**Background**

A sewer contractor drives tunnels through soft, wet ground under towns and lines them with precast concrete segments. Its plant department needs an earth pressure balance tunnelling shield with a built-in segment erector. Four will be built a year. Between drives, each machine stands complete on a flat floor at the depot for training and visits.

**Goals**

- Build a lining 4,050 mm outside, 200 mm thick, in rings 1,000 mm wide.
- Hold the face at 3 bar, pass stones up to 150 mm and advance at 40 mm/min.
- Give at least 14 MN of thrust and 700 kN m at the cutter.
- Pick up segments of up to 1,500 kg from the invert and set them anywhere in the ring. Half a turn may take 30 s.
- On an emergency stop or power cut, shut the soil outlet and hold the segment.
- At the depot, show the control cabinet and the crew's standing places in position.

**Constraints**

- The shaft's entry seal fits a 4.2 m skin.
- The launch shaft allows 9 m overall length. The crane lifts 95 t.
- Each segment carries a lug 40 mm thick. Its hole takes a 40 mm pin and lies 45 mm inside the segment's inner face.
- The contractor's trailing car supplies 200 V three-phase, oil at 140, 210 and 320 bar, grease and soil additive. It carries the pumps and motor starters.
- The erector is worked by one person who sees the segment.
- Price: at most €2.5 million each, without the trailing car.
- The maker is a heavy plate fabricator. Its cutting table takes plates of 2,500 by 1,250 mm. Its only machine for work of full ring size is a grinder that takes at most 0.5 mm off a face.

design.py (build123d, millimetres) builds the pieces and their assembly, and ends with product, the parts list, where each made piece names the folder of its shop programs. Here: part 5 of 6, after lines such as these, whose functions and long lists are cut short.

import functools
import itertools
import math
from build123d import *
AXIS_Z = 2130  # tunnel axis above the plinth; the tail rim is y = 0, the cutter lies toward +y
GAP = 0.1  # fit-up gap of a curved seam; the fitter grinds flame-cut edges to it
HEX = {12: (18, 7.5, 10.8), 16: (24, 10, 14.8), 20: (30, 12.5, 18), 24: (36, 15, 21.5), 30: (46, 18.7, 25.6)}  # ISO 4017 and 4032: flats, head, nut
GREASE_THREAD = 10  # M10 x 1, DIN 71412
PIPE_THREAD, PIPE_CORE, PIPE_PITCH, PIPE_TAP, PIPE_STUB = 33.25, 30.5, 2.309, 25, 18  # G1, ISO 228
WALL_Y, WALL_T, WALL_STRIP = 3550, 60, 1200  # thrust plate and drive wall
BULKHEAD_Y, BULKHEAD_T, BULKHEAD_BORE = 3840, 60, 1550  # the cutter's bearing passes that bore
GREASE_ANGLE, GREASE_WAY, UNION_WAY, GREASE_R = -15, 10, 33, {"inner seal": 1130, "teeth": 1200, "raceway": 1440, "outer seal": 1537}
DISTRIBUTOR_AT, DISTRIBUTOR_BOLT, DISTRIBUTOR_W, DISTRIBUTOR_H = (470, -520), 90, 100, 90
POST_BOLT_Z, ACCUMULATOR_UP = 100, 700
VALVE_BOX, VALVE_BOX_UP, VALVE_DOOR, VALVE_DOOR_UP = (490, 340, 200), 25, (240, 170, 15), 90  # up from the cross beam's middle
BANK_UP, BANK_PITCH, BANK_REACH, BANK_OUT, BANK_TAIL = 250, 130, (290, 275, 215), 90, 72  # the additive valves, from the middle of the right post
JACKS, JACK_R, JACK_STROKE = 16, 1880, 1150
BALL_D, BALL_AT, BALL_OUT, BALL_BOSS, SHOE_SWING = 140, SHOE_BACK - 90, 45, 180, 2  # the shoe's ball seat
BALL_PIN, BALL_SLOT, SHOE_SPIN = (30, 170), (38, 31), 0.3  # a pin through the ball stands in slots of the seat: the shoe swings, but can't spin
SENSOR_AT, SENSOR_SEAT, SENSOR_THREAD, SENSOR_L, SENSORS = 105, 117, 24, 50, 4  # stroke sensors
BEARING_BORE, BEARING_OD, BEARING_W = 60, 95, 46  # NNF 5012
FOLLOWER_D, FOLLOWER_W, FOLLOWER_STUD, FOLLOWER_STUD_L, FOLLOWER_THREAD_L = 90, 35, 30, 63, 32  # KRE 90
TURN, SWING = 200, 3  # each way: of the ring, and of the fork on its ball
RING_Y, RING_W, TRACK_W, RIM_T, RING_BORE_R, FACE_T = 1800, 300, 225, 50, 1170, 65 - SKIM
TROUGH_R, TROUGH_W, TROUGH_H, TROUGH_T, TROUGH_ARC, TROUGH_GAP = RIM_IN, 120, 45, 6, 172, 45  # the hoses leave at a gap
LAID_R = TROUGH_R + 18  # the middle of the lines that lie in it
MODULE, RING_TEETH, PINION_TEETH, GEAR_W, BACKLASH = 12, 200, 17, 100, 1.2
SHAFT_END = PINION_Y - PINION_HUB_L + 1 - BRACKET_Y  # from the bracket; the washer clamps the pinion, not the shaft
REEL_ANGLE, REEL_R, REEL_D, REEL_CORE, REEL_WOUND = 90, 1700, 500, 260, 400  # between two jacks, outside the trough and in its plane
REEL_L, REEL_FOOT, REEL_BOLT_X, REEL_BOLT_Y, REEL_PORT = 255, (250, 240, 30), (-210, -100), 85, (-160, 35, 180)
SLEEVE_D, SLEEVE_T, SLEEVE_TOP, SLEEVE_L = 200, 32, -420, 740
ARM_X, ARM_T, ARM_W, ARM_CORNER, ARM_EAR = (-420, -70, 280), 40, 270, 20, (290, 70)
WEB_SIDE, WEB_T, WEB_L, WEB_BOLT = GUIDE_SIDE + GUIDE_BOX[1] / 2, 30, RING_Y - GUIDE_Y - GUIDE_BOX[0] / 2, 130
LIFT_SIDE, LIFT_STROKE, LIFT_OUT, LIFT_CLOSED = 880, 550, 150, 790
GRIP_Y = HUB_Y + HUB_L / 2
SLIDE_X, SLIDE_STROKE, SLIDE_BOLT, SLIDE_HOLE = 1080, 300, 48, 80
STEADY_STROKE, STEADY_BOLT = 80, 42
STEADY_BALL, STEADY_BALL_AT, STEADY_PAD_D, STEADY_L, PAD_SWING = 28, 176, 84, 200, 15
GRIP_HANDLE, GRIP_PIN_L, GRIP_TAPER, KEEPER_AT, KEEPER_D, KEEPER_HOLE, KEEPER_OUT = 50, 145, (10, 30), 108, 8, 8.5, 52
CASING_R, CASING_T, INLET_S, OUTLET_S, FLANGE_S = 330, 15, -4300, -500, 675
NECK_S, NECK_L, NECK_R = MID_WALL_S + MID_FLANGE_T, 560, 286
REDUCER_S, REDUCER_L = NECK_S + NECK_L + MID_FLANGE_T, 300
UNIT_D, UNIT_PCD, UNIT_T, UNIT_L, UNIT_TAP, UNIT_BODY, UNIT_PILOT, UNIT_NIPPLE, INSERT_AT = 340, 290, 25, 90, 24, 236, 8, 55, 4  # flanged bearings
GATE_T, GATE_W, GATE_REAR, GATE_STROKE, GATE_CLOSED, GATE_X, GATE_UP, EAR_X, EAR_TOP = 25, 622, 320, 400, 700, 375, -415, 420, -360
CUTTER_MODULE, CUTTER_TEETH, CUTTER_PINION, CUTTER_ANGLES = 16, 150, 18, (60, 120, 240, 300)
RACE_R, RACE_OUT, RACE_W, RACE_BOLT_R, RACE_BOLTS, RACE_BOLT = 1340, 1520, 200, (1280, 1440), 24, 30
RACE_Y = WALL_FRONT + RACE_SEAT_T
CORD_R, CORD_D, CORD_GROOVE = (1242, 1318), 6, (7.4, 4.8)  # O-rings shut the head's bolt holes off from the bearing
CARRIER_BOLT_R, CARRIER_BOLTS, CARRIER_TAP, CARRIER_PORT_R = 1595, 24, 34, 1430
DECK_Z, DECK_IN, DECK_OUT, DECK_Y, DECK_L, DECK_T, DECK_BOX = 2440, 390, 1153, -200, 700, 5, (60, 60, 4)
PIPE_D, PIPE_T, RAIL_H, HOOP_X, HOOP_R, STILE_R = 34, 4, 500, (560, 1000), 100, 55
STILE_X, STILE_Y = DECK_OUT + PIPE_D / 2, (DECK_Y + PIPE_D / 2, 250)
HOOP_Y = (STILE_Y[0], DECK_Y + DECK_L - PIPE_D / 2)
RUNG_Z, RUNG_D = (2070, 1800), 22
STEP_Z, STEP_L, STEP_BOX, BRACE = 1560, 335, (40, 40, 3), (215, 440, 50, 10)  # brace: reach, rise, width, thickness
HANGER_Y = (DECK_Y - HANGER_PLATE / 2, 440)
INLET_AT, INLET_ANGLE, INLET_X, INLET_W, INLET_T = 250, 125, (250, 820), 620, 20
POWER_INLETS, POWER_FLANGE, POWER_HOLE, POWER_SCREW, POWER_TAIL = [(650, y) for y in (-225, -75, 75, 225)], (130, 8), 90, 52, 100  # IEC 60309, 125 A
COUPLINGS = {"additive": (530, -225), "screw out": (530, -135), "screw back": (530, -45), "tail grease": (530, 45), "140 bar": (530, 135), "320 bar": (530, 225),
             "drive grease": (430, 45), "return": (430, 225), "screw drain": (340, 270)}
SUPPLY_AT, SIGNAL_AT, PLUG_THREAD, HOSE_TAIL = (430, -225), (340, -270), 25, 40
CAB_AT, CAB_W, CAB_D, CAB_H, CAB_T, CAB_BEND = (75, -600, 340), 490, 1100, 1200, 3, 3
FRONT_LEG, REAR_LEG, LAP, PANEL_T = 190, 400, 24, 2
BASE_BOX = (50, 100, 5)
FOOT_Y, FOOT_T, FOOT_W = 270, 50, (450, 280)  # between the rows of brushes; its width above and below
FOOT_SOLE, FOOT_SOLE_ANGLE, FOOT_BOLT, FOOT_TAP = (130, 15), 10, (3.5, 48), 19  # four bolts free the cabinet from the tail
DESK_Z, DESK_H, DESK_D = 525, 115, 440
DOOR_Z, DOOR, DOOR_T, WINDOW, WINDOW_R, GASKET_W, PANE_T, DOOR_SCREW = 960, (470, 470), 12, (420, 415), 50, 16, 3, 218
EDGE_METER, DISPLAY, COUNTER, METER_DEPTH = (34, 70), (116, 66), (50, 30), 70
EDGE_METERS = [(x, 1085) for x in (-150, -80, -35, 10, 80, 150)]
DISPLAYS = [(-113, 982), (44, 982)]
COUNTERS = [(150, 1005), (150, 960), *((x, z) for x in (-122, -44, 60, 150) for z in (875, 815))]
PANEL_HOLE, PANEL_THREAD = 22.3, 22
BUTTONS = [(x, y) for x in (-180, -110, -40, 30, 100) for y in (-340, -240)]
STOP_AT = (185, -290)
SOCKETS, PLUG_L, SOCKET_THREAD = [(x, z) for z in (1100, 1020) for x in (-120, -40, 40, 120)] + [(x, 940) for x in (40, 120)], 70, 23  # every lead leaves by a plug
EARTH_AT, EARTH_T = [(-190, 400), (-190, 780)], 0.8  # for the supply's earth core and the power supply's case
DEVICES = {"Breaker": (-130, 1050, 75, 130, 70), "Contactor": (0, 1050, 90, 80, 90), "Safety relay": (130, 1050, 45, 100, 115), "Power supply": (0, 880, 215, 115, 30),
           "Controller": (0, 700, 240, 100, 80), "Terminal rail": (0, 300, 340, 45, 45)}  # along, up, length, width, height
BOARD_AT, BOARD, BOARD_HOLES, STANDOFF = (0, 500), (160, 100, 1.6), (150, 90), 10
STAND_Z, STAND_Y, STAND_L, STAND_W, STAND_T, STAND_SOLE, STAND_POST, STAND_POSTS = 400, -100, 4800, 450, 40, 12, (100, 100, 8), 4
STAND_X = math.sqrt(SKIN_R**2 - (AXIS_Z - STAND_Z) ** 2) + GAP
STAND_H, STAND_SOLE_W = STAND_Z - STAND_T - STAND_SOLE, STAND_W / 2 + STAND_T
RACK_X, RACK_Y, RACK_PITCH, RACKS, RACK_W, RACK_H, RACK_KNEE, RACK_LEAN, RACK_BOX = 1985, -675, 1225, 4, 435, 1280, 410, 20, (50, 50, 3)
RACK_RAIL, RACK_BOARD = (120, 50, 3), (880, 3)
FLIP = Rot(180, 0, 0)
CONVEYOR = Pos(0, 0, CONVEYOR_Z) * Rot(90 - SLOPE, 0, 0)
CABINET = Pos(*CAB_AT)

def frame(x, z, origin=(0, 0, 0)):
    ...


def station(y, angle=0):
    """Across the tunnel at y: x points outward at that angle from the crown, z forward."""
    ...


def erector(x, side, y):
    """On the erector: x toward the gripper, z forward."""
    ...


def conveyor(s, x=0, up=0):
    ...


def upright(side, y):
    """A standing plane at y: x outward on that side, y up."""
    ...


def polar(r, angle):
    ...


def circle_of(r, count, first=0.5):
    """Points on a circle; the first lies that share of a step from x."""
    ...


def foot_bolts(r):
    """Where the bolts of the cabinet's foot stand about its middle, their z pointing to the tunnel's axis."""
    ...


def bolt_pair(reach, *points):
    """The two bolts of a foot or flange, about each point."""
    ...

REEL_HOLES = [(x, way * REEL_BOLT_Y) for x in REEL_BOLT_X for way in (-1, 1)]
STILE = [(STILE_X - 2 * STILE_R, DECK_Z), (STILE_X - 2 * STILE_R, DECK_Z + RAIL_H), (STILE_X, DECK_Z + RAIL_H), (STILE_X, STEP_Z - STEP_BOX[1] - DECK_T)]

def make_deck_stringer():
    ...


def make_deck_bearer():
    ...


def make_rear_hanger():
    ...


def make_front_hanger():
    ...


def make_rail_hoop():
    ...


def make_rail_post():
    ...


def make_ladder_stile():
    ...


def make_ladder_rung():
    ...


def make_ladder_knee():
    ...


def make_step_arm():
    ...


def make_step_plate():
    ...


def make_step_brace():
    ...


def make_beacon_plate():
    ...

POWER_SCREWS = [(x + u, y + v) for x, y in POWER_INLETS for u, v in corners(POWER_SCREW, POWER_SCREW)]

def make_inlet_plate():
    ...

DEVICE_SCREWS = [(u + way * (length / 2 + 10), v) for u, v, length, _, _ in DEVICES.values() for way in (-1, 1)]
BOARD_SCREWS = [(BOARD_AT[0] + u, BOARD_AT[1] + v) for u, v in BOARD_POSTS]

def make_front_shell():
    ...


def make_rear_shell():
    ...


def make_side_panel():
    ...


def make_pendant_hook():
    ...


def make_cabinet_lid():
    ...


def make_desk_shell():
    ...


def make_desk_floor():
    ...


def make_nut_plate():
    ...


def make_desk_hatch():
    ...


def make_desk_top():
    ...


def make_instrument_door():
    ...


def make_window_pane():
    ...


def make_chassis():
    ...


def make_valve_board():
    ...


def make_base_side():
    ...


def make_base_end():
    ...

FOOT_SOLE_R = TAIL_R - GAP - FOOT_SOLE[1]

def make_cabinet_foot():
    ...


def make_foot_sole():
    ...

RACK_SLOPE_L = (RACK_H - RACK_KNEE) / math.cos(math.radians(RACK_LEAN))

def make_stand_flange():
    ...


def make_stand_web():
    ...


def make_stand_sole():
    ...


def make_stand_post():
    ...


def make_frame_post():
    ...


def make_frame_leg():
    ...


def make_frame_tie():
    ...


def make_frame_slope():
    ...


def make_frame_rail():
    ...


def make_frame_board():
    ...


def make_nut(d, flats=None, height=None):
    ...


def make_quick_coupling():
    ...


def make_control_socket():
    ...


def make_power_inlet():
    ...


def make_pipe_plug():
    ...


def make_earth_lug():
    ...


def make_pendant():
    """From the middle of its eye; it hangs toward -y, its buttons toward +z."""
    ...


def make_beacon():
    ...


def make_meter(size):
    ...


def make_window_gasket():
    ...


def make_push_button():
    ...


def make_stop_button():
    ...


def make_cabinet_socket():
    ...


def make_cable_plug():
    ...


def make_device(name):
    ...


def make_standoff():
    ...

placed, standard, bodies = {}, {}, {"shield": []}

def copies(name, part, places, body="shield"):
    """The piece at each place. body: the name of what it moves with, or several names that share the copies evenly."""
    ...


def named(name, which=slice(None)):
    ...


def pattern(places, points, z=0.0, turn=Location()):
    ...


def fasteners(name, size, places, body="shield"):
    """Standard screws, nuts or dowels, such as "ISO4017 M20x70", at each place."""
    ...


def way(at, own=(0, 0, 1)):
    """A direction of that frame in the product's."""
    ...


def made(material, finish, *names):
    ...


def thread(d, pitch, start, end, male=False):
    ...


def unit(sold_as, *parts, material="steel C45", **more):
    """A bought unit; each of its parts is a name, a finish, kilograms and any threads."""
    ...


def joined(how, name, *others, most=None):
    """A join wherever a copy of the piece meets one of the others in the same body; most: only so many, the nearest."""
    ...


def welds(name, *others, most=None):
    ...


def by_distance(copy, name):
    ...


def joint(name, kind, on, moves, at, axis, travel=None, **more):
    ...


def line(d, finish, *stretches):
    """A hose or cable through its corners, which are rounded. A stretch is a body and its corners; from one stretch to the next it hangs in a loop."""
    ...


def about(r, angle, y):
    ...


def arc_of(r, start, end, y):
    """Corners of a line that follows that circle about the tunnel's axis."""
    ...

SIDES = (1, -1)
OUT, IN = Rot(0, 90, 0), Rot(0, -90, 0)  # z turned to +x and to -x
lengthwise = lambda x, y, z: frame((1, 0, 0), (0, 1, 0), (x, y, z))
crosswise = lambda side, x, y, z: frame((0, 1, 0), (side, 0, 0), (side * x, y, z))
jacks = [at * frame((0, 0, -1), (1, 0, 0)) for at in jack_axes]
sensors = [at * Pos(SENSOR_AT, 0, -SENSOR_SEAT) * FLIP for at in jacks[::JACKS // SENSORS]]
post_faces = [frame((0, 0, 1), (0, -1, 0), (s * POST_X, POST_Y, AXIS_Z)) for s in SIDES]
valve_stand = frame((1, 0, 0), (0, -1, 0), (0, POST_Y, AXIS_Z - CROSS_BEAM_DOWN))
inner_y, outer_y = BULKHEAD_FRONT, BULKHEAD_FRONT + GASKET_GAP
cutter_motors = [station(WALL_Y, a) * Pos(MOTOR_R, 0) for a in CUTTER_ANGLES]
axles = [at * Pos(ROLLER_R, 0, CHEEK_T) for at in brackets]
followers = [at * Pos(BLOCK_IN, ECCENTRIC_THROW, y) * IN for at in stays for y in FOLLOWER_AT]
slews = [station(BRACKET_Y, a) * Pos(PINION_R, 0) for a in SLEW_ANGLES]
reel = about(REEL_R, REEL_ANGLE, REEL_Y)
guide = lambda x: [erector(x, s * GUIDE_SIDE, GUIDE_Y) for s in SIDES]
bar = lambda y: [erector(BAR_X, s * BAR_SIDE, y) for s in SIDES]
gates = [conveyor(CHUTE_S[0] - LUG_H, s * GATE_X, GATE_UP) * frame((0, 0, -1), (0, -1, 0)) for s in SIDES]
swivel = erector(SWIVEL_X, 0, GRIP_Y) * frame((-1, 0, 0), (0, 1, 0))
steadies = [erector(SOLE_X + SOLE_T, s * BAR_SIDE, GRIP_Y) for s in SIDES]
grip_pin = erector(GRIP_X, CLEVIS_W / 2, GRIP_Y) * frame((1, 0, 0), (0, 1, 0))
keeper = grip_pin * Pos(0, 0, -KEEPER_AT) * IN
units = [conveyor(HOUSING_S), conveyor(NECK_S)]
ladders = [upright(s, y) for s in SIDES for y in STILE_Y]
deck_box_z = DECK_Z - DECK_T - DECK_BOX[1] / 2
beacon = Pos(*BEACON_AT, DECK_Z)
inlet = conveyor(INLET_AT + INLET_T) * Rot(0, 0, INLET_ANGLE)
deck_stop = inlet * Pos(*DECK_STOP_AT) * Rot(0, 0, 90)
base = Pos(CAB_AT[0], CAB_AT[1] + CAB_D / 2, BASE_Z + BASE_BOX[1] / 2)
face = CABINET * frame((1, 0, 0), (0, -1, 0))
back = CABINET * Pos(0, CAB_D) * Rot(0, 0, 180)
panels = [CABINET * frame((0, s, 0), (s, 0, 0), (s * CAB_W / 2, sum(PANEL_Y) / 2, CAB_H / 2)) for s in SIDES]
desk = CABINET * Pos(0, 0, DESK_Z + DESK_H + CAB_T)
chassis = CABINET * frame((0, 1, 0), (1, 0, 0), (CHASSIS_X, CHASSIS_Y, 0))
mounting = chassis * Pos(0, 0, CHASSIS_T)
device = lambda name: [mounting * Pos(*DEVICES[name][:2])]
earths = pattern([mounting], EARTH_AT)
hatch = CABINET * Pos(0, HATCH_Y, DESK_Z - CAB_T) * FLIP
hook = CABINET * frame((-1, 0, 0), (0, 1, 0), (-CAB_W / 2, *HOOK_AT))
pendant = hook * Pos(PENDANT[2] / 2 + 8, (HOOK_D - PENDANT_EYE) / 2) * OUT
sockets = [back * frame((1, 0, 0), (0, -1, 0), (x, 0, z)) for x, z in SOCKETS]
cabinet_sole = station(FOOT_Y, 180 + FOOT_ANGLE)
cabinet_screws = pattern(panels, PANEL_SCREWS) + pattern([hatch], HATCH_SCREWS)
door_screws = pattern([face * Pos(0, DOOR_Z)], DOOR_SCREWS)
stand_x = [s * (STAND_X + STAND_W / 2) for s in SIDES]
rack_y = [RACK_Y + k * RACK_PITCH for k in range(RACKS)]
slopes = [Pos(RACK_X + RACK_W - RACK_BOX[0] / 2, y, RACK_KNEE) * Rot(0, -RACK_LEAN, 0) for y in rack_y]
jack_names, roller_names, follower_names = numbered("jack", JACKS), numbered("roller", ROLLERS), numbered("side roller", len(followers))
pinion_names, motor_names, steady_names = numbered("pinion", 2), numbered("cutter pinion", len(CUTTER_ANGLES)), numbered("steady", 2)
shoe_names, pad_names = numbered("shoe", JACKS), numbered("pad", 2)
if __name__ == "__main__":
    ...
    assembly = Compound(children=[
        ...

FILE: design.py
        *copies("Deck stringer", make_deck_stringer(), [lengthwise(s * x, DECK_Y, deck_box_z) for s in SIDES for x in (DECK_IN + DECK_BOX[0] / 2, DECK_OUT - DECK_BOX[0] / 2)]),  # Deck stringer
        *copies("Deck bearer", make_deck_bearer(), [crosswise(s, DECK_IN + DECK_BOX[0], y, deck_box_z) for s in SIDES for y in (DECK_Y + DECK_BOX[0] / 2, DECK_Y + DECK_L - DECK_BOX[0] / 2)]),  # Deck bearer
        *copies("Rear hanger", make_rear_hanger(), [upright(s, HANGER_Y[0]) for s in SIDES]),  # Rear hanger
        *copies("Front hanger", make_front_hanger(), [upright(s, HANGER_Y[1]) for s in SIDES]),  # Front hanger
        *copies("Rail hoop", make_rail_hoop(), [upright(s, y) for s in SIDES for y in HOOP_Y]),  # Rail hoop
        *copies("Rail post", make_rail_post(), [Pos(s * sum(HOOP_X) / 2, HOOP_Y[0], DECK_Z) for s in SIDES]),  # Rail post
        *copies("Ladder stile", make_ladder_stile(), ladders),  # Ladder stile
        *copies("Pipe plug", make_pipe_plug(), [Pos(s * STILE_X, y, STILE[-1][1]) for s in SIDES for y in STILE_Y]),  # Pipe plug
        *copies("Ladder rung", make_ladder_rung(), [lengthwise(s * STILE_X, STILE_Y[0] + PIPE_D / 2, z) for s in SIDES for z in RUNG_Z]),  # Ladder rung
        *copies("Ladder knee", make_ladder_knee(), pattern(ladders, [(DECK_OUT, DECK_Z - DECK_T - DECK_BOX[1])])),  # Ladder knee
        *copies("Step arm", make_step_arm(), [crosswise(s, STILE_X + PIPE_D / 2, y, STEP_Z - DECK_T - STEP_BOX[1] / 2) for s in SIDES for y in STILE_Y]),  # Step arm
        *copies("Step plate", make_step_plate(), [Pos(s * (STILE_X + PIPE_D / 2 + STEP_L / 2), sum(STILE_Y) / 2, STEP_Z - DECK_T) for s in SIDES]),  # Step plate
        *copies("Step brace", make_step_brace(), pattern(ladders, [(STILE_X + PIPE_D / 2, STEP_Z)])),  # Step brace
        *copies("Beacon plate", make_beacon_plate(), [beacon * Pos(0, 0, -DECK_T)]),  # Beacon plate
        *copies("Beacon", make_beacon(), [beacon]),  # Beacon
        *copies("Inlet plate", make_inlet_plate(), [inlet * Pos(0, 0, -INLET_T)]),  # Inlet plate
        *copies("Power connector", make_power_inlet(), pattern([inlet], POWER_INLETS)),  # Power connector
        *fasteners("Connector screw", "ISO4762 M5x20", pattern([inlet], POWER_SCREWS, POWER_FLANGE[1])),  # Connector screw
        *copies("Quick coupling", make_quick_coupling(), pattern([inlet], COUPLINGS.values())),  # Quick coupling
        *copies("Supply connector", make_control_socket(), pattern([inlet], [SUPPLY_AT])),  # Supply connector
        *copies("Signal connector", make_control_socket(), pattern([inlet], [SIGNAL_AT])),  # Signal connector
        *fasteners("Inlet bolt", "ISO4017 M12x35", pattern([deck_stop], bolt_pair(POST_BOLT_Z), 20)),  # Inlet bolt

        *copies("Foot sole", make_foot_sole(), [cabinet_sole * Pos(0, 0, -FOOT_SOLE[0] / 2)]),  # Foot sole
        *fasteners("Foot bolt", "ISO4017 M12x30", [cabinet_sole * at for at in foot_bolts(FOOT_SOLE_R - GAP / 2)]),  # Foot bolt
        *copies("Cabinet foot", make_cabinet_foot(), [upright(1, FOOT_Y)]),  # Cabinet foot
        *copies("Base side", make_base_side(), [base * frame((s, 0, 0), (0, 1, 0), (s * (CAB_W - BASE_BOX[0]) / 2, (BASE_BOX[0] - CAB_D) / 2, 0)) for s in SIDES]),  # Base side
        *copies("Base end", make_base_end(), [base * frame((0, s, 0), (1, 0, 0), ((BASE_BOX[0] - CAB_W) / 2, s * (CAB_D - BASE_BOX[0]) / 2, 0)) for s in SIDES]),  # Base end
        *copies("Cabinet lid", make_cabinet_lid(), [CABINET * Pos(0, CAB_D / 2, z) for z in (-CAB_T, CAB_H)]),  # Cabinet lid
        *copies("Front shell", make_front_shell(), [CABINET]),  # Front shell
        *copies("Rear shell", make_rear_shell(), [back]),  # Rear shell
        *copies("Pendant hook", make_pendant_hook(), [hook]),  # Pendant hook
        *copies("Pendant", make_pendant(), [pendant]),  # Pendant
        *copies("Chassis", make_chassis(), [chassis]),  # Chassis
        *copies("Desk shell", make_desk_shell(), [CABINET * Pos(0, -DESK_D, DESK_Z)]),  # Desk shell
        *copies("Desk floor", make_desk_floor(), [CABINET * Pos(0, 0, DESK_Z - CAB_T)]),  # Desk floor
        *copies("Desk top", make_desk_top(), [desk * Pos(0, 0, -CAB_T)]),  # Desk top
        *copies("Desk hatch", make_desk_hatch(), [hatch]),  # Desk hatch
        *copies("Nut plate", make_nut_plate(), pattern(cabinet_screws + door_screws, [(0, 0)], -CAB_T, FLIP)),  # Nut plate
        *copies("Push button", make_push_button(), pattern([desk], BUTTONS)),  # Push button
        *copies("Emergency stop", make_stop_button(), pattern([desk], [STOP_AT])),  # Emergency stop
        *copies("Cabinet socket", make_cabinet_socket(), sockets),  # Cabinet socket
        *copies("Cable plug", make_cable_plug(), sockets),  # Cable plug
        *copies("Panel nut", make_nut(PANEL_THREAD, 27, 5), [at * FLIP for at in (beacon * Pos(0, 0, -DECK_T), *pattern(sockets, [(0, 0)], -CAB_T), *pattern([desk], [*BUTTONS, STOP_AT], -CAB_T))]),  # Panel nut
        *copies("Edgewise meter", make_meter(EDGE_METER), pattern([face], EDGE_METERS)),  # Edgewise meter
        *copies("Display", make_meter(DISPLAY), pattern([face], DISPLAYS)),  # Display
        *copies("Counter", make_meter(COUNTER), pattern([face], COUNTERS)),  # Counter
        *copies("Instrument door", make_instrument_door(), [face * Pos(0, DOOR_Z)]),  # Instrument door
        *copies("Window gasket", make_window_gasket(), [face * Pos(0, DOOR_Z)]),  # Window gasket
        *copies("Window pane", make_window_pane(), [face * Pos(0, DOOR_Z, DOOR_T - PANE_T - 1)]),  # Window pane
        *fasteners("Door screw", "ISO4762 M5x20", pattern(door_screws, [(0, 0)], DOOR_T)),  # Door screw
        *copies("Breaker", make_device("Breaker"), device("Breaker")),  # Breaker
        *copies("Contactor", make_device("Contactor"), device("Contactor")),  # Contactor
        *copies("Safety relay", make_device("Safety relay"), device("Safety relay")),  # Safety relay
        *copies("Power supply", make_device("Power supply"), device("Power supply")),  # Power supply
        *copies("Controller", make_device("Controller"), device("Controller")),  # Controller
        *copies("Terminal rail", make_device("Terminal rail"), device("Terminal rail")),  # Terminal rail
        *fasteners("Device screw", "ISO4762 M5x12", pattern([mounting], DEVICE_SCREWS, 6)),  # Device screw
        *copies("Earth lug", make_earth_lug(), earths),  # Earth lug
        *fasteners("Earth screw", "ISO4762 M5x6", pattern(earths, [(0, 0)], EARTH_T)),  # Earth screw
        *copies("Standoff", make_standoff(), pattern([mounting], BOARD_SCREWS)),  # Standoff
        *copies("Valve board", make_valve_board(), [mounting * Pos(*BOARD_AT, STANDOFF)]),  # Valve board
        *fasteners("Board screw", "ISO4762 M3x6", pattern([mounting], BOARD_SCREWS, STANDOFF + BOARD[2])),  # Board screw
        *copies("Side panel", make_side_panel(), panels),  # Side panel
        *fasteners("Panel screw", "ISO4762 M5x12", pattern(cabinet_screws, [(0, 0)], PANEL_T)),  # Panel screw

        *copies("Stand sole", make_stand_sole(), [lengthwise(s * (STAND_X + STAND_W / 4 + 10), STAND_Y, STAND_SOLE / 2) for s in SIDES]),  # Stand sole
        *copies("Stand web", make_stand_web(), [lengthwise(x, STAND_Y, STAND_SOLE + STAND_H / 2) for x in stand_x]),  # Stand web
        *copies("Stand post", make_stand_post(), [Pos(s * (STAND_X + 55), STAND_Y + 55 + k * (STAND_L - 110) / (STAND_POSTS - 1), STAND_SOLE) for s in SIDES for k in range(STAND_POSTS)]),  # Stand post
        *copies("Stand flange", make_stand_flange(), [lengthwise(x, STAND_Y, STAND_Z - STAND_T / 2) for x in stand_x]),  # Stand flange
        *copies("Frame post", make_frame_post(), [Pos(RACK_X + RACK_BOX[0] / 2, y, 0) for y in rack_y]),  # Frame post
        *copies("Frame leg", make_frame_leg(), [Pos(RACK_X + RACK_W - RACK_BOX[0] / 2, y, 0) for y in rack_y]),  # Frame leg
        *copies("Frame tie", make_frame_tie(), [crosswise(1, RACK_X + RACK_BOX[0], y, z) for y in rack_y for z in (RACK_BOX[1] / 2, RACK_KNEE - RACK_BOX[1] / 2)]),  # Frame tie
        *copies("Frame slope", make_frame_slope(), slopes),  # Frame slope
        *copies("Frame rail", make_frame_rail(), [lengthwise(RACK_X + RACK_RAIL[0] / 2, RACK_Y - RACK_BOX[1] / 2, RACK_H + RACK_RAIL[1] / 2)]),  # Frame rail

        *copies("Frame board", make_frame_board(), [at * Pos(RACK_BOX[0] / 2, RACK_PITCH / 2, RACK_SLOPE_L / 2) * OUT for at in slopes[:-1]]),  # Frame board
    ])

    # ---- Pieces
    S235, S355, C45, CRMO, BRONZE = "mild steel S235", "structural steel S355", "steel C45", "alloy steel 42CrMo4", "phosphor bronze"
    PALE, CREAM, WHITE, OCHRE, BLUE, DARK = (f"{colour} paint" for colour in ("#b9bab0", "#c9c7a0", "#e6e4dc", "#b98a56", "#8fa1a9", "#4b4c48"))
    pipe_thread = thread(PIPE_THREAD, PIPE_PITCH, (0, 0, 0), (0, 0, -PIPE_STUB), True)
    pieces = {
        **made(S235, PALE, "Tail plate", "Invert plate", "Skin plate", "Grease duct", "Duct plug", "Girder rib", "Roller cheek", "Post", "Cross beam", "Ring crown", "Ring face",
               "Injection pipe", "Cell pipe", "Hose trough", "Counterweight", "Bulkhead top", "Bulkhead bottom", "Bulkhead sector", "Bulkhead rib", "Manhole trunk", "Bulkhead stay",
               "Race seat", "Inner carrier", "Outer carrier", "Plain carrier", "Carrier shoulder", "Inner clamp", "Outer clamp", "Head leg", "Head hub", "Head spoke", "Head rim", "Mixing bar", "Scoop",
               "Stand sole", "Stand web", "Stand post", "Stand flange", "Drum plate", "Upper reel plate", "Lower reel plate", "Strut brace", "End washer", "Hood flange", "Rod hood", "Hood cap"),
        **made(S235, DARK, "Girder plate", "Thrust plate", "Wall side", "Wall top", "Wall bottom", "Manhole lid", "Saddle plate", "Roller seat", "Cheek spacer", "Drive bracket",
               "Bracket gusset", "Reel bracket", "Wall gusset", "Hinge arm", "Lid handle", "Cabinet foot", "Foot sole"),
        **made(S355, PALE, "Cylinder arm", "Sleeve arm", "Valve web", "Arm web", "Guide sleeve", "Cylinder lug", "Rear yoke", "Front yoke", "Carriage sole", "Slide hub", "Ring rim", "Shoe",
               "Side bracket", "Side strut", "Guide housing"),
        **made(S355, DARK, "Follower block"),
        **made("wear steel 450 HB", PALE, "Thrust flange", "Head ring", "Wear strip"),
        **made("rubber", "#b9bab0 rubber", "Shoe pad"),
        **made(S355, CREAM, "Chute back", "Gate crosshead", "Crosshead flange"),
        **made(S355, OCHRE, "Beam plate", "Inner strip", "Outer strip", "Beam cap", "Rod socket", "Bar boss"),
        **made(S235, CREAM, "Front casing", "Outlet casing", "Casing flange", "Chute end", "Chute side", "Gate frame", "Groove roof", "Groove fence", "Gate spacer", "Gate guide", "Gate", "End wall",
               "Bearing housing", "Housing flange", "Middle wall", "Coupling housing", "Housing band", "Band ear", "Reducer flange", "Bearing cover", "Coupling cover",
               "Bearing side cover", "Coupling side cover", "Bearing rib", "Long neck rib", "Short neck rib", "Long strap", "Short strap", "Casing stub", "Inlet plate", "Base side", "Base end"),
        **made(S355, "steel", "Screw shaft", "Thrust collar", "Ribbon", "Ribbon spoke"),
        **made(S235, WHITE, "Deck plate", "Deck stringer", "Deck bearer", "Rail hoop", "Rail post", "Ladder stile", "Ladder rung", "Ladder knee", "Step arm", "Step plate", "Step brace",
               "Rear hanger", "Front hanger", "Beacon plate", "Frame post", "Frame leg", "Frame tie", "Frame slope", "Frame rail", "Frame board"),
        **made(S235, BLUE, "Cabinet lid", "Front shell", "Rear shell", "Chassis", "Desk shell", "Desk floor", "Desk top", "Desk hatch", "Nut plate", "Instrument door", "Side panel", "Pendant hook"),
        **made(C45, "steel", "Roller", "Gear segment", "Pinion"),
        **made(CRMO, "blackened steel", "Roller pin", "Clevis pin", "Drive pin", "Grip pin", "Grip fork"),
        **made(CRMO, "chrome", "Guide rod", "Slide bar", "Seal sleeve"),
        **made(BRONZE, "bronze", "Guide bush", "Slide bush"),
        **made("acrylic", "clear", "Window pane"),
        **made("FR4", "green plastic", "Valve board"),
        **standard,
        **unit("shield jack 200/160 x 1150, hydraulic cylinder 320 bar, front flange, both ports at the base, rod keyed against turning, cross-pinned ball seat head",
               ("Jack barrel", PALE, 253, thread(SENSOR_THREAD, 1.5, (SENSOR_AT, 0, -SENSOR_SEAT), (SENSOR_AT, 0, 16 - SENSOR_SEAT))), ("Jack rod", "chrome", 235), ("Jack head", PALE, 24)),
        **unit("draw-wire stroke sensor for a cylinder's base, 1200 mm, 24 V, 4 to 20 mA", ("Stroke sensor", "steel", 0.4, thread(SENSOR_THREAD, 1.5, (0, 0, 0), (0, 0, -14), True))),
        **unit("hydraulic cylinder 80/45 x 550, eye ends for 40 mm pins, pilot check valves in its ports, 140 bar", ("Lift barrel", CREAM, 16), ("Lift rod", "chrome", 11.5)),
        **unit("hydraulic cylinder 63/35 x 300, front flange, both ports at the base, 140 bar", ("Slide barrel", PALE, 8), ("Slide rod", "chrome", 5.7)),
        **unit("hydraulic cylinder 50/36 x 80, spring return, swivel foot with a urethane face, 140 bar", ("Steady barrel", PALE, 5), ("Steady rod", "chrome", 1.4), ("Steady pad", "steel", 0.7)),
        **unit("hydraulic cylinder 50/30 x 400, eye ends for 40 mm pins, 225 bar", ("Gate barrel", CREAM, 8), ("Gate rod", "chrome", 4.8)),
        **unit("sealed cylindrical roller bearing NNF 5012, 60 x 95 x 46", ("Roller bearing inner", "steel", 0.65), ("Roller bearing outer", "steel", 0.55)),
        **unit("eccentric cam follower bearing KRE 90, stud M30 x 1.5", ("Follower roller", "steel", 1.1),
               ("Follower stud", "steel", 1.0, thread(FOLLOWER_STUD, 1.5, (0, 0, FOLLOWER_THREAD_L - FOLLOWER_STUD_L), (0, 0, -FOLLOWER_STUD_L), True))),
        **unit("hexagon nut ISO 8673 M30 x 1.5", ("Stud nut", "zinc steel", 0.23, thread(FOLLOWER_STUD, 1.5, (0, 0, 0), (0, 0, HEX[FOLLOWER_STUD][2])))),
        **unit("spherical plain bearing GE 40 LO, 40 x 62 x 40", ("Swivel ring", "steel", 0.15), ("Swivel ball", "steel", 0.19)),
        **unit("flanged spherical roller bearing unit with adapter sleeve, bore 140", ("Bearing insert", "steel", 8.5),
               ("Bearing unit", CREAM, 18, thread(GREASE_THREAD, 1, (UNIT_BODY / 2, 0, UNIT_NIPPLE), (UNIT_BODY / 2 - 10, 0, UNIT_NIPPLE)))),
        **unit("double gear coupling 30 kN m, bores 140, one pinned and one keyed", ("Gear coupling", "steel", 100)),
        **unit("slewing drive: hydraulic motor 200 cm3, planetary reducer 5.5:1, spring-applied brake, geared limit switch with four cams", ("Slew reducer", DARK, 85), ("Slew motor", DARK, 19),
               ("Slew shaft", "steel", 30, thread(20, 2.5, (0, 0, SHAFT_END), (0, 0, SHAFT_END + 50)))),
        **unit("screw drive: radial piston hydraulic motor 700 cm3, planetary reducer 10:1, 210 bar, speed pickup 24 V", ("Screw drive", CREAM, 440), ("Reducer output", "steel", 100)),
        **unit("geared motor 30 kW 200 V 110 A, planetary reducer 135:1, pinion m16 z18", ("Cutter motor", BLUE, 700), ("Cutter pinion", "steel", 170)),
        **unit("crossed roller slewing bearing 3040 x 200, internal gear m16 z150",
               ("Cutter race", "steel", 2300, *(thread(RACE_BOLT, 3.5, (x, y, 0), (x, y, 60)) for x, y in circle_of(RACE_BOLT_R[1], RACE_BOLTS))),
               ("Cutter gear", "steel", 1750, *(thread(RACE_BOLT, 3.5, (x, y, RACE_W), (x, y, RACE_W - 65)) for x, y in circle_of(RACE_BOLT_R[0], RACE_BOLTS)))),
        **unit("wire brush tail seal, 30 degree segment", ("Tail seal", "#2b211b paint", 22)),
        **unit("carbide-tipped soil cutter bit 340 x 120, weld-on", ("Cutter bit", "steel", 24)),
        **unit("carbide-tipped fishtail centre bit 760 x 380, weld-on", ("Fishtail", "steel", 85)),
        **unit("hexagon bolt ISO 4017 M30x130, class 10.9", ("Race bolt", "blackened steel", 0.87, thread(RACE_BOLT, 3.5, (0, 0, 0), (0, 0, -130), True))),
        **unit("hexagon bolt ISO 4017 M30x200, class 10.9", ("Head bolt", "blackened steel", 1.2, thread(RACE_BOLT, 3.5, (0, 0, 0), (0, 0, -200), True))),
        **unit("hardened washer EN 14399-6 M30, 31 x 56 x 5", ("Head washer", "blackened steel", 0.066)),
        **unit("pair of wedge-locking washers DIN 25201 M20, 21.4 x 30.7 x 3.4", ("Lock washer", "zinc steel", 0.009)),
        **unit(f"O-ring {2 * CORD_R[0] - CORD_D} x {CORD_D}, spliced from cord", ("Inner O-ring", "black rubber", 0.27), material="rubber NBR"),
        **unit(f"O-ring {2 * CORD_R[1] - CORD_D} x {CORD_D}, spliced from cord", ("Outer O-ring", "black rubber", 0.29), material="rubber NBR"),
        **unit("ball valve G1 with non-return valve and hose tail, 40 bar", ("Injection cock", "zinc steel", 1.6, pipe_thread)),
        **unit("hexagon screw plug DIN 910 G1", ("Drain plug", "zinc steel", 0.2, pipe_thread)),
        **unit("bulkhead quick coupling G1 with hose tail, 350 bar", ("Quick coupling", "zinc steel", 0.9, pipe_thread)),
        **unit("weld-on tee with steel ball non-return valve, DN 15", ("Grease valve", PALE, 0.3)),
        **unit("cone grease nipple, M10 x 1", ("Grease nipple", "zinc steel", 0.006, thread(GREASE_THREAD, 1, (0, 0, 0), (0, 0, -5.5), True))),
        **unit("ring terminal for M5 and 2.5 mm2", ("Earth lug", "copper", 0.001), material="copper"),
        **unit("ribbed plug for pipe 34 x 4", ("Pipe plug", "white plastic", 0.005), material="LDPE"),
        **unit("flange gasket 790 x 600 x 3, 12 holes", ("Lid gasket", "black rubber", 0.8), material="rubber NBR"),
        **unit("flange gasket 760 x 630 x 3, 24 holes", ("Casing gasket", "black rubber", 0.5), material="rubber NBR"),
        **unit("flange gasket 3280 x 3100 x 3, 24 holes", ("Carrier gasket", "black rubber", 3.3), material="rubber NBR"),
        **unit("hollow rubber seal profile 20 x 32, spliced to a frame", ("Gate seal", "black rubber", 1.0), material="rubber NBR"),
        **unit("solenoid selector valve 6/2, 24 V 8 W, 350 bar, leak-free when off", ("Selector valve", PALE, 4)),
        **unit("spring hose reel 500 for 11 m of two hoses and a cable, with swivel and slip ring", ("Reel drum", DARK, 28),
               ("Hose reel", DARK, 47, *(thread(16, 2, (x, y, REEL_L), (x, y, REEL_L - REEL_FOOT[2])) for x, y in REEL_HOLES))),
        **unit("valve manifold 350 bar in a steel box: three solenoid valves and a normally open gate-closing valve 24 V 8 W, proportional flow valve, relief, reducing and check valves, three pressure transmitters",
               ("Valve stand", "#9a9d98 paint", 100)),
        **unit("bladder accumulator 10 l, 330 bar, precharged to 150 bar, with safety block and bracket", ("Gate accumulator", DARK, 52)),
        **unit("valve manifold, four solenoid valves 24 V 8 W with check and relief valves, a balance valve and two pressure switches", ("Solenoid valves", PALE, 30)),
        **unit("pilot check valve block G3/8", ("Check valves", PALE, 12)),
        **unit("bank of three ball valves G1 for soil additive, with unions, strainer and drains on a back plate", ("Injection valves", "#9fb3cc paint", 22)),
        **unit("junction box IP65, 24 V", ("Junction box", PALE, 7)),
        **unit("progressive grease distributor, eight outlets", ("Grease distributor", "zinc steel", 8)),
        **unit("panel power connector IEC 60309, 200 V 125 A, three poles and earth, with terminal cover", ("Power connector", "#2f5fa8 plastic", 1.4), material="PA6"),
        **unit("circular mains connector M23, 250 V 10 A, two poles and earth", ("Supply connector", "zinc steel", 0.1, thread(PLUG_THREAD, 1.5, (0, 0, 0), (0, 0, -INLET_T), True))),
        **unit("circular signal connector M23, 19 poles, 24 V", ("Signal connector", "zinc steel", 0.1, thread(PLUG_THREAD, 1.5, (0, 0, 0), (0, 0, -INLET_T), True))),
        **unit("emergency stop station on a foot, 40 mm head, 2 NC", ("Stop station", "#c0281e plastic", 1.2), material="PC"),
        **unit("control pendant 24 V with emergency stop, enabling switch and ten two-step buttons", ("Pendant", "#d9b52c plastic", 1.5), material="PC"),
        **unit("earth pressure sensor with flush diaphragm and O-rings, 10 bar, 4 to 20 mA", ("Earth pressure gauge", "steel", 14)),
        **unit("rod wiper 120 x 130 x 7", ("Wiper", "black rubber", 0.018), material="rubber NBR"),
        **unit("pressure shaft seal 170 x 200 x 15, 5 bar", ("Shaft seal", "black rubber", 0.15), material="rubber NBR"),
        **unit("triple lip seal 2330 x 2370 x 50", ("Inner lip seal", "black rubber", 5.2), material="rubber NBR"),
        **unit("triple lip seal 2680 x 2720 x 50", ("Outer lip seal", "black rubber", 6), material="rubber NBR"),
        **unit("glazing gasket 16 x 14", ("Window gasket", "black rubber", 0.37), material="rubber EPDM"),
        **unit("shaft circlip DIN 471 40 x 1.75, groove 37.5 x 1.85", ("Circlip", "blackened steel", 0.006), material="spring steel", flexible=True),
        **unit("linch pin clip 8 x 50", ("Keeper", "zinc steel", 0.035)),
        **unit("warning beacon 24 V 8 W", ("Beacon", "#c23a4a plastic", 0.8, thread(PANEL_THREAD, 1.5, (0, 0, 0), (0, 0, -20), True)), material="PC"),
        **unit("push button 22 mm, 1 NO", ("Push button", "black plastic", 0.04, thread(PANEL_THREAD, 1.5, (0, 0, 0), (0, 0, -18), True)), material="PA6"),
        **unit("emergency stop button 22 mm, 2 NC", ("Emergency stop", "#c0281e plastic", 0.07, thread(PANEL_THREAD, 1.5, (0, 0, 0), (0, 0, -18), True)), material="PA6"),
        **unit("circular connector M23, 250 V, panel socket and cable plug with coded inserts", ("Cable plug", "zinc steel", 0.09, thread(SOCKET_THREAD, 1, (0, 0, 8), (0, 0, 25))),
               ("Cabinet socket", "zinc steel", 0.06, thread(PANEL_THREAD, 1.5, (0, 0, 0), (0, 0, -14), True), thread(SOCKET_THREAD, 1, (0, 0, 5), (0, 0, 25), True))),
        **unit("panel nut M22 x 1.5", ("Panel nut", "zinc steel", 0.01, thread(PANEL_THREAD, 1.5, (0, 0, 0), (0, 0, 5)))),
        **unit("edgewise panel meter 4 to 20 mA, snap-in", ("Edgewise meter", "#dfe3e4 plastic", 0.15), material="ABS"),
        **unit("digital panel display 24 V, RS-485, snap-in", ("Display", "#2a2630 plastic", 0.3), material="ABS"),
        **unit("panel counter 24 V, RS-485, snap-in", ("Counter", "#3c4246 plastic", 0.08), material="ABS"),
        **unit("circuit breaker 200 V 10 A, two poles", ("Breaker", "black plastic", 0.6), material="PA6"),
        **unit("pair of safety contactors in series, coils 24 V, 20 A", ("Contactor", "grey plastic", 0.8), material="PA6"),
        **unit("safety relay 24 V, two channels, monitored reset", ("Safety relay", "#d9b52c plastic", 0.3), material="PA6"),
        **unit("enclosed power supply 200 V to 24 V 13.4 A, short-circuit proof", ("Power supply", "aluminium", 0.75), material="aluminium 5052-H32"),
        **unit("modular programmable controller 24 V: 48 inputs, 48 protected outputs of 0.5 A, 16 analogue inputs, 12 analogue outputs, RS-485", ("Controller", "grey plastic", 1.0), material="ABS"),
        **unit("three-level terminal strip, 192 ways", ("Terminal rail", "grey plastic", 0.9), material="PA6"),
        **unit("hexagon standoff M3 x 10, male and female", ("Standoff", "brass", 0.002, thread(3, 0.5, (0, 0, 0), (0, 0, -6), True), thread(3, 0.5, (0, 0, STANDOFF), (0, 0, 3))), material="brass C360"),
    }

    # ---- Joins; the welds are MAG fillets and bevelled butts
    # Where a plate meets several others in one seam, only the nearest are listed; the seam runs right round
    # Bolts are class 8.8 unless named; those without a lock nut are set in thread locker, which isn't listed
    joins = [
        *welds("Girder plate", "Tail plate", "Skin plate", most=1), *welds("Thrust plate", "Skin plate", most=1), *welds("Bulkhead sector", "Skin plate", most=1),
        *welds("Skin plate", "Skin plate"), *welds("Tail plate", "Tail plate", "Grease duct", "Skin plate", "Invert plate"), *welds("Stand flange", "Tail plate", "Skin plate"),
        *welds("Tail seal", "Tail plate", "Invert plate", most=1), *welds("Girder rib", "Tail plate", "Grease duct", most=1), *welds("Grease duct", "Invert plate", "Skin plate", "Duct plug", "Grease valve"),
        *(seam for name in ("Drum plate", "Upper reel plate", "Lower reel plate") for seam in welds(name, "Girder plate", most=2) + welds(name, "Thrust plate", most=1)),
        *welds("Drum plate", "Drum plate", "Post", "Roller seat", "Side bracket", "Side strut", "Strut brace", "Drive bracket", "Bracket gusset"), *welds("Side strut", "Strut brace"),
        *welds("Upper reel plate", "Lower reel plate", "Drum plate", "Reel bracket", "Roller seat", "Wall gusset"), *welds("Lower reel plate", "Drum plate", "Reel bracket", "Roller seat"),
        *welds("Wall gusset", "Drum plate", "Wall side", "Wall top", "Wall bottom", most=1), *welds("Bulkhead rib", "Thrust plate", "Bulkhead sector", most=1),
        *welds("Race seat", "Race seat", "Wall side", "Wall top", "Wall bottom"), *welds("Inner carrier", "Inner carrier", "Bulkhead top", "Bulkhead bottom"),
        *welds("Outer carrier", "Plain carrier", "Carrier shoulder"), *welds("Plain carrier", "Carrier shoulder"), *welds("Cell pipe", "Wall top", "Wall bottom", "Bulkhead top", "Bulkhead bottom"),
        *welds("Wall top", "Cylinder lug"), *welds("Manhole lid", "Hinge arm", "Lid handle"),
        *welds("Wall side", "Wall side", "Bulkhead stay"), *welds("Wall side", "Thrust plate", most=2), *welds("Wall top", "Wall side", most=2), *welds("Wall bottom", "Wall side", most=2),
        *welds("Wall top", "Wall bottom", "Thrust plate", "Manhole trunk"), *welds("Wall bottom", "Thrust plate"),
        *welds("Bulkhead top", "Bulkhead bottom", "Manhole trunk", "Bulkhead stay"), *welds("Bulkhead bottom", "Bulkhead stay"),
        *(seam for name in ("Girder plate", "Thrust plate", "Bulkhead sector", "Thrust flange") for seam in welds(name, name)),
        *welds("Girder rib", "Girder plate", most=1), *welds("Injection pipe", "Wall top", "Bulkhead top"),
        *welds("Post", "Cross beam", "Saddle plate"), *welds("Drive bracket", "Bracket gusset"),
        *welds("Ring rim", "Ring rim", "Ring face", "Ring crown", "Thrust flange", "Hose trough"),
        *welds("Ring face", "Ring face", "Ring crown", "Cylinder arm", "Sleeve arm", "Valve web", "Arm web"),
        *welds("Cylinder arm", "Guide sleeve", "Guide housing", "Valve web", "Cylinder lug"), *welds("Sleeve arm", "Guide sleeve", "Guide housing", "Valve web", "Arm web"), *welds("Rod hood", "Hood flange", "Hood cap"),
        *welds("Beam plate", "Inner strip", "Outer strip", "Beam cap", "Bar boss", "Rod socket"), *welds("Beam cap", "Rod socket", "Cylinder lug"),
        *welds("Rear yoke", "Slide hub", "Carriage sole", "Cylinder lug"), *welds("Front yoke", "Slide hub", "Carriage sole"), *welds("Carriage sole", "Cylinder lug"),
        *welds("Front casing", "Outlet casing", "Saddle plate", "Wall bottom", "Bulkhead bottom", "Wear strip", "Long strap", "Short strap", "Casing stub"),
        *welds("Outlet casing", "Casing flange", "Chute back", "Chute end", "Chute side", "Front hanger", "Inlet plate"),
        *welds("Gate frame", "Chute back", "Chute end", "Chute side", "Groove roof", "Gate spacer"), *welds("Groove roof", "Groove fence"), *welds("Gate spacer", "Gate guide"),
        *welds("Chute side", "Chute back", "Chute end"), *welds("Chute back", "Cylinder lug"), *welds("Gate crosshead", "Gate", "Crosshead flange", "Cylinder lug"),
        *welds("Ribbon", "Ribbon", "Ribbon spoke"), *welds("Screw shaft", "Ribbon spoke", "Seal sleeve"), *welds("Housing band", "Band ear"),
        *welds("Bearing housing", "End wall", "Housing flange", "Bearing rib"), *welds("Coupling housing", "Middle wall", "Reducer flange", "Housing band", "Long neck rib", "Short neck rib"),
        *welds("Head ring", "Head ring", "Head leg"), *welds("Head spoke", "Head leg", "Head hub", "Head rim", "Cutter bit", "Mixing bar", "Scoop"), *welds("Head hub", "Head hub", "Fishtail"), *welds("Head rim", "Head rim"),
        *welds("Deck plate", "Deck stringer", "Deck bearer", "Front hanger", "Rail hoop", "Rail post", "Ladder stile", "Beacon plate"),
        *welds("Deck stringer", "Deck bearer", "Ladder stile", "Ladder knee"), *welds("Rail hoop", "Rail post"), *welds("Rear hanger", "Chute side", "Deck plate", "Deck bearer"),
        *welds("Ladder stile", "Ladder rung", "Ladder knee", "Step arm", "Step brace"), *welds("Step plate", "Step arm", "Step brace"),
        *welds("Cabinet foot", "Foot sole", "Base side"), *welds("Base side", "Base end", "Cabinet lid"), *welds("Cabinet lid", "Front shell", "Rear shell", "Chassis"), *welds("Rear shell", "Pendant hook"),
        *welds("Desk shell", "Desk floor", "Desk top"), *welds("Front shell", "Desk floor", "Desk top"), *welds("Nut plate", "Front shell", "Rear shell", "Desk floor"),
        *welds("Stand web", "Stand sole", "Stand flange"), *welds("Stand post", "Stand sole", "Stand flange"),
        *welds("Frame post", "Frame tie", "Frame rail"), *welds("Frame leg", "Frame tie", "Frame slope"), *welds("Frame slope", "Frame rail", "Frame board"),
        *joined("press", "Roller bearing inner", "Roller pin"), *joined("press", "Roller bearing outer", "Roller"),
        *joined("press", "Guide bush", "Guide sleeve", "Wiper"), *joined("press", "Slide bush", "Slide hub"),
        *joined("press", "Shaft seal", "End wall"), *joined("press", "Window gasket", "Instrument door"),
        *joined("press", "Pipe plug", "Ladder stile"), *joined("glue", "Swivel ring", "Grip fork"), *joined("snap", "Front shell", "Edgewise meter", "Display", "Counter"),
        *joined("press", "Screw shaft", "Bearing insert"),  # slid on, then drawn tight by the unit's adapter sleeve
        *joined("glue", "Inner lip seal", "Inner carrier"), *joined("glue", "Outer lip seal", "Outer carrier", "Plain carrier"),  # and shut in between shoulder and clamp
        *joined("glue", "Gate seal", "Groove roof"), *joined("glue", "Shoe pad", "Shoe"), *joined("linked", "Pendant", "Pendant hook"),
        *joined("press", "Gear dowel", "Ring face", "Ring crown"), *joined("press", "Head dowel", "Cutter gear"),
    ]

    # ---- Axes
    FORWARD, REARWARD, UP, DOWN = (0, 1, 0), (0, -1, 0), (0, 0, 1), (0, 0, -1)
    UPHILL = way(CONVEYOR)
    swing = lambda angle: dict.fromkeys(("tilt", "lean", "turn"), [-angle, angle])
    joints = [
        joint("rotation", "hinge", "shield", "ring", station(RING_Y + RING_W / 2), FORWARD, (-TURN, TURN)),
        joint("lift", "slide", "ring", "beam", guide(SLEEVE_TOP + SLEEVE_L / 2)[0], DOWN, (-LIFT_OUT, LIFT_STROKE - LIFT_OUT)),
        joint("slide", "slide", "beam", "carriage", bar(GRIP_Y)[0], FORWARD, (0, SLIDE_STROKE)),
        joint("swivel", "ball", "carriage", "fork", swivel, DOWN, holds_by="load", range=swing(SWING)),
        joint("grip pin", "turn-slide", "fork", "grip pin", grip_pin, way(grip_pin), (0, GRIP_PIN_L), comes_out=True, holds_by="hand", after={"keeper.slide": KEEPER_OUT}),
        joint("keeper", "turn-slide", "grip pin", "keeper", keeper, way(keeper), (0, KEEPER_OUT), comes_out=True, holds_by="hand"),  # its own spring ring holds it
        *(joint(name, "slide", "carriage", name, at, DOWN, (0, STEADY_STROKE)) for name, at in zip(steady_names, steadies)),
        *(joint(name, "slide", "shield", name, at, REARWARD, (0, JACK_STROKE)) for name, at in zip(jack_names, jacks)),
        *(joint(name, "ball", jack, name, at * Pos(BALL_AT, 0), REARWARD, holds_by="load", range={**swing(SHOE_SWING), "turn": [-SHOE_SPIN, SHOE_SPIN]})
          for name, jack, at in zip(shoe_names, jack_names, jacks)),
        *(joint(name, "ball", jack, name, at * Pos(STEADY_BALL_AT, 0), DOWN, holds_by="load", range=swing(PAD_SWING)) for name, jack, at in zip(pad_names, steady_names, steadies)),
        joint("reel", "hinge", "shield", "reel", reel * Pos(0, 0, TROUGH_W / 2), FORWARD),
        joint("screw", "hinge", "shield", "screw", units[0], UPHILL),
        joint("gate", "slide", "shield", "gate", gates[0], way(CONVEYOR, (0, 0, -1)), (0, GATE_STROKE)),
        joint("cutter", "hinge", "shield", "cutter", station(RACE_Y + RACE_W / 2), FORWARD),
        *(joint(name, "hinge", "shield", name, at * Pos(0, 0, BEARING_W), FORWARD) for name, at in zip(roller_names, axles)),
        *(joint(name, "hinge", "shield", name, at * Pos(0, 0, FOLLOWER_W / 2), way(at)) for name, at in zip(follower_names, followers)),
        *(joint(name, "hinge", "shield", name, at, FORWARD) for name, at in zip(pinion_names + motor_names, slews + cutter_motors)),
    ]
    couples = [
        *({"follows": name, "drive": "rotation", "ratio": RING_TEETH / PINION_TEETH, "between": [pinion, "Gear segment-3"]} for name, pinion in zip(pinion_names, named("Pinion"))),
        *({"follows": name, "drive": "cutter", "ratio": CUTTER_TEETH / CUTTER_PINION, "between": [pinion, "Cutter gear-1"]} for name, pinion in zip(motor_names, named("Cutter pinion"))),
        *({"follows": name, "drive": "rotation", "between": [roller, by_distance(roller, "Ring rim")[0]], "friction": True} for name, roller in zip(roller_names, named("Roller"))),
        {"follows": "reel", "drive": "rotation", "ratio": -round(2 * LAID_R / REEL_WOUND, 1), "cable": True},
    ]
    # Where several motors or cylinders share an axis, the first is named and the rating is that of all
    # A cylinder's rating is its weaker way and its peak the stronger; its "brake" is the check valves that hold it
    drives = [
        {"joint": "rotation", "by": ["Slew reducer-1", "Slew shaft-1"], "rated": 45000, "peak": 49000, "speed": 9, "brake": True},
        {"joint": "lift", "by": ["Lift barrel-1", "Lift rod-1"], "rated": 96000, "peak": 140000, "speed": 50, "brake": True},
        {"joint": "slide", "by": ["Slide barrel-1", "Slide rod-1"], "rated": 30000, "peak": 43600, "speed": 40, "brake": True},
        *({"joint": name, "by": list(pair), "rated": 27000, "peak": 27000, "speed": 15, "brake": True} for name, *pair in zip(steady_names, named("Steady barrel"), named("Steady rod"))),
        *({"joint": name, "by": list(pair), "rated": 1000000, "peak": 1000000, "speed": 0.83, "brake": True}  # thrust; it pulls back with 360 kN
          for name, *pair in zip(jack_names, named("Jack barrel"), named("Jack rod"))),
        {"joint": "screw", "by": ["Screw drive-1", "Reducer output-1"], "rated": 20000, "peak": 21000, "speed": 108},
        {"joint": "gate", "by": ["Gate barrel-1", "Gate rod-1"], "rated": 56000, "peak": 88000, "speed": 50},
        {"joint": "cutter", "by": ["Cutter motor-1", "Cutter pinion-1"], "rated": 790000, "peak": 950000, "speed": 7.8},
    ]

    # ---- Hoses and cables; the pumps and the motor starters ride on a trailing car, and their lines plug into the inlet plate
    # Oil, 140 bar: inlet plate, valve stand, its proportional flow valve, which ramps the erector from 5% of its speed (14 mm/s at the grip pin) to full;
    #   then one valve to the slewing motors, and over the reel to the ring's four valves for lift, slide and each steadying jack.
    # Oil, 320 bar: inlet plate, valve stand; one valve to the push and pull mains, from which each jack's selector lets it run or locks it; one, at 225 bar,
    #   to the gate. Both circuits share the return hose. The screw motor has its own variable, reversing pump and pair of pipes, at 210 bar.
    #   Its case drains to the tank without pressure, by a pipe and a coupling of its own
    # The gate fails shut: the 225 bar line charges the accumulator through a check valve, and the gate-closing valve is held shut only by 24 V. On a stop or a power cut
    #   it joins the accumulator to the cylinders' rod sides and their other sides to the return. That takes 1 l and ends at 185 bar: 46 kN against 30 kN of friction.
    # Soil additive: inlet plate, three ball valves, three cocks with non-return valves, three pipes into the chamber.
    # Tail grease: inlet plate, ring main, six non-return valves, six ducts to the room between the brushes.
    # Drive grease: inlet plate, distributor, two lines each to the raceway, the teeth, and the inner and outer lip seals. Unions are left out
    # 200 V three-phase with earth, 110 A each: a power connector to each cutter motor, from its own reversing starter and overload relay.
    # 200 V with earth, 2 A: supply connector, terminal rail, breaker, power supply. The earth goes to the chassis, which is welded into the cabinet; its foot is bolted to the shield.
    # 24 V, 1.8 A, from the power supply: controller, safety relay, buttons, instruments and sensors.
    # 24 V, 11 A, switched by the contactors: the valve board, fused at 6.3 A, with 14 solenoids of 0.33 A and the beacon; the jacks' selectors; the gate-closing and flow valves.
    # The four emergency stops (desk, pendant, decks, right post) lie in series in both channels of the safety relay, which drops both contactors. Then the gate shuts,
    #   the other spools centre, the slewing brakes close, the check valves hold the load, and the contactors' second poles drop all starters by way of the signal connector.
    # Three leads of 19 poles run to the valve stand: 15 cores for its own valves and transmitters, 18 for the jacks' selectors,
    #   and 16 for the ring's valves and switches and for the stop on the right post, whose lead ends there
    # Controller, 39 outputs: 15 to the valve board, 16 selectors, gate-closing valve; through the signal connector cutter left and right, and five pumps.
    #   9 analogue outputs: six edgewise meters, the flow valve; through the signal connector the screw pump's swash, either way, and the jack pump's flow.
    #   12 analogue inputs: three earth pressures and four jack strokes by way of the junction box; three oil pressures from the valve stand; screw pressure and cutter current
    #   through the signal connector. 32 inputs: desk 10, pendant 14, slewing limits 4 (slow, then stop, each way), steadying pressure 2, screw speed, safety relay.
    #   The displays and counters share its RS-485 line.
    # The desk's buttons latch, so cutter, jacks and screw run together: reset, cutter left, cutter right, screw, screw back, gate, push or pull, choose a jack, more, less.
    #   The controller trims the screw's speed to hold the earth pressure that is set, and stops the jacks above 4 bar.
    # The erector is worked by sight from the pendant, and only while a button and the enabling switch are held: the first step creeps, the second runs.
    #   The ring turns faster than its creep only while both steadying jacks have pressure.
    HOSE, PIPE, CORD = "black rubber", "#b4b7b4 paint", "dark grey rubber"
    fixed = lambda d, finish, *places: line(d, finish, ("shield", *places))
    stand = lambda x, z, out=50: valve_stand * Pos(x, z, out)
    junction = lambda x, z, out: post_faces[1] * Pos(z, -x, out)
    beside = lambda x, up, start=-900, end=-2500: [conveyor(start, x, up), conveyor(end, x, up)]
    over = lambda r, start, end, first, last: [conveyor(start + (end - start) * k / 6, *polar(r, first + (last - first) * k / 6)) for k in range(7)]
    wired = lambda name, u, v, out=0: mounting * Pos(DEVICES[name][0] + u, DEVICES[name][1] + v, out or DEVICES[name][4])
    on_board = lambda u, v, out=STANDOFF + BOARD[2]: mounting * Pos(BOARD_AT[0] + u, BOARD_AT[1] + v, out)
    injection = lambda x, side, out=BANK_OUT: post_faces[0] * Pos(x, side, out)
    box_side, box_floor, box_top = VALVE_BOX[0] / 2, VALVE_BOX_UP - VALVE_BOX[1] / 2, VALVE_BOX_UP + VALVE_BOX[1] / 2
    valve_x = (ARM_X[0] + ARM_X[1]) / 2
    ring_port = lambda side, block, x, y: erector(valve_x + x, side * (WEB_SIDE - WEB_T - block[1]), RING_Y - WEB_L / 2 + y)
    jack_mains = ((19, PIPE, -25, 80), (19, PIPE, 25, 80), (10, CORD, 0, 40))  # push, pull and the selectors' cable: size, finish, place on a selector
    casing_line = CASING_R + 22

    def to_socket(k):
        """From the terminal rail to a socket in the cabinet's back."""
        (u, v), inside = (165 - 12 * k, 0) if k < 8 else (165 - 12 * (9 - k), -15), 60 * (k // 4) - 200
        return fixed(12, CORD, wired("Terminal rail", u, v), wired("Terminal rail", u, v, 180), *(sockets[k] * Pos(0, y, z) for y, z in ((-500, inside), (0, inside), (0, -14))))

    def from_cabinet(k, z):
        """From its plug to the left, and up past the gate to z."""
        out, x = PLUG_L + 40 + 13 * (3 - k % 4), -GATE_X - 150 - 14 * (k // 4)
        return [sockets[k] * Pos(0, 0, PLUG_L), sockets[k] * Pos(0, 0, out), *((x, CAB_AT[1] + CAB_D + out, up) for up in (CAB_AT[2] + SOCKETS[k][1], z))]

    def from_inlet(at, first, last, end):
        """From a coupling or power connector down onto the casing at the first angle, round it to the last, and along it."""
        tail = INLET_T + (POWER_TAIL if at in POWER_INLETS else HOSE_TAIL)
        return [inlet * Pos(*at, -tail), inlet * Pos(*at, -tail - 150), *over(casing_line, -520, -1250, first, last), conveyor(end, *polar(casing_line, last))]

    def to_inlet(k, at):
        """Up before the left deck, and back over the hoses to a place on the inlet plate."""
        return [*from_cabinet(k, DECK_Z + RAIL_H), inlet * Pos(at[0] + 80, at[1], -450), inlet * Pos(*at, -200)]

    def to_screw_motor(name, hole, angle):
        """From a coupling back through the inlet plate, and over the housings and the reducer at that angle."""
        return [*(inlet * Pos(*at, z) for at, z in ((COUPLINGS[name], -INLET_T - HOSE_TAIL), (COUPLINGS[name], -160), (hole, -160), (hole, 200))),
                *(conveyor(s, *polar(r, angle)) for s, r in ((620, 400), (NECK_S + 30, 400), (REDUCER_S + 50, 325), (REDUCER_S + REDUCER_L + 20, 275)))]

    def grease_line(half, k, name):
        """From the distributor over the drive wall, and through it."""
        y, (up, side) = WALL_Y - 36 - 14 * k, DISTRIBUTOR_AT
        end, beside_cells = (1, -1)[half], -WALL_STRIP / 2
        at = lambda r, at_y: about(r, GREASE_ANGLE + 180 * half, at_y)
        hole = at(GREASE_R[name], y)
        on_wall = [(side, up + end * (DISTRIBUTOR_BOLT - 25)), (side, up + end * 130), (beside_cells, up + end * 210), (beside_cells, end * 1000), (hole.position.X, end * 1000)]
        inside = {"inner seal": [at(GREASE_R[name], inner_y)], "teeth": [at(GREASE_R[name], RACE_Y)], "raceway": [at(GREASE_R[name], RACE_Y)],
                  "outer seal": [at(GREASE_R[name], BULKHEAD_Y + 15), at(CARRIER_PORT_R, BULKHEAD_Y + 15), at(CARRIER_PORT_R, outer_y)]}[name]
        return fixed(8, PIPE, *((x, y, AXIS_Z + z) for x, z in on_wall), hole, at(GREASE_R[name], 2 * WALL_Y - y), *inside)

    def from_sensor(k, start):
        """From a stroke sensor round the drum to the junction box."""
        r, y, left = 1490 - 10 * k, 3085, 270 if 180 < start else -90
        return fixed(6, CORD, sensors[k] * Pos(0, 0, SENSOR_L), about(r, start, WALL_Y - SENSOR_AT), *arc_of(r, start, left + k, y),
                     (-800, y, AXIS_Z + 18 * k), junction(-265, 18 * k, 60), junction(-110, 18 * k, 60))
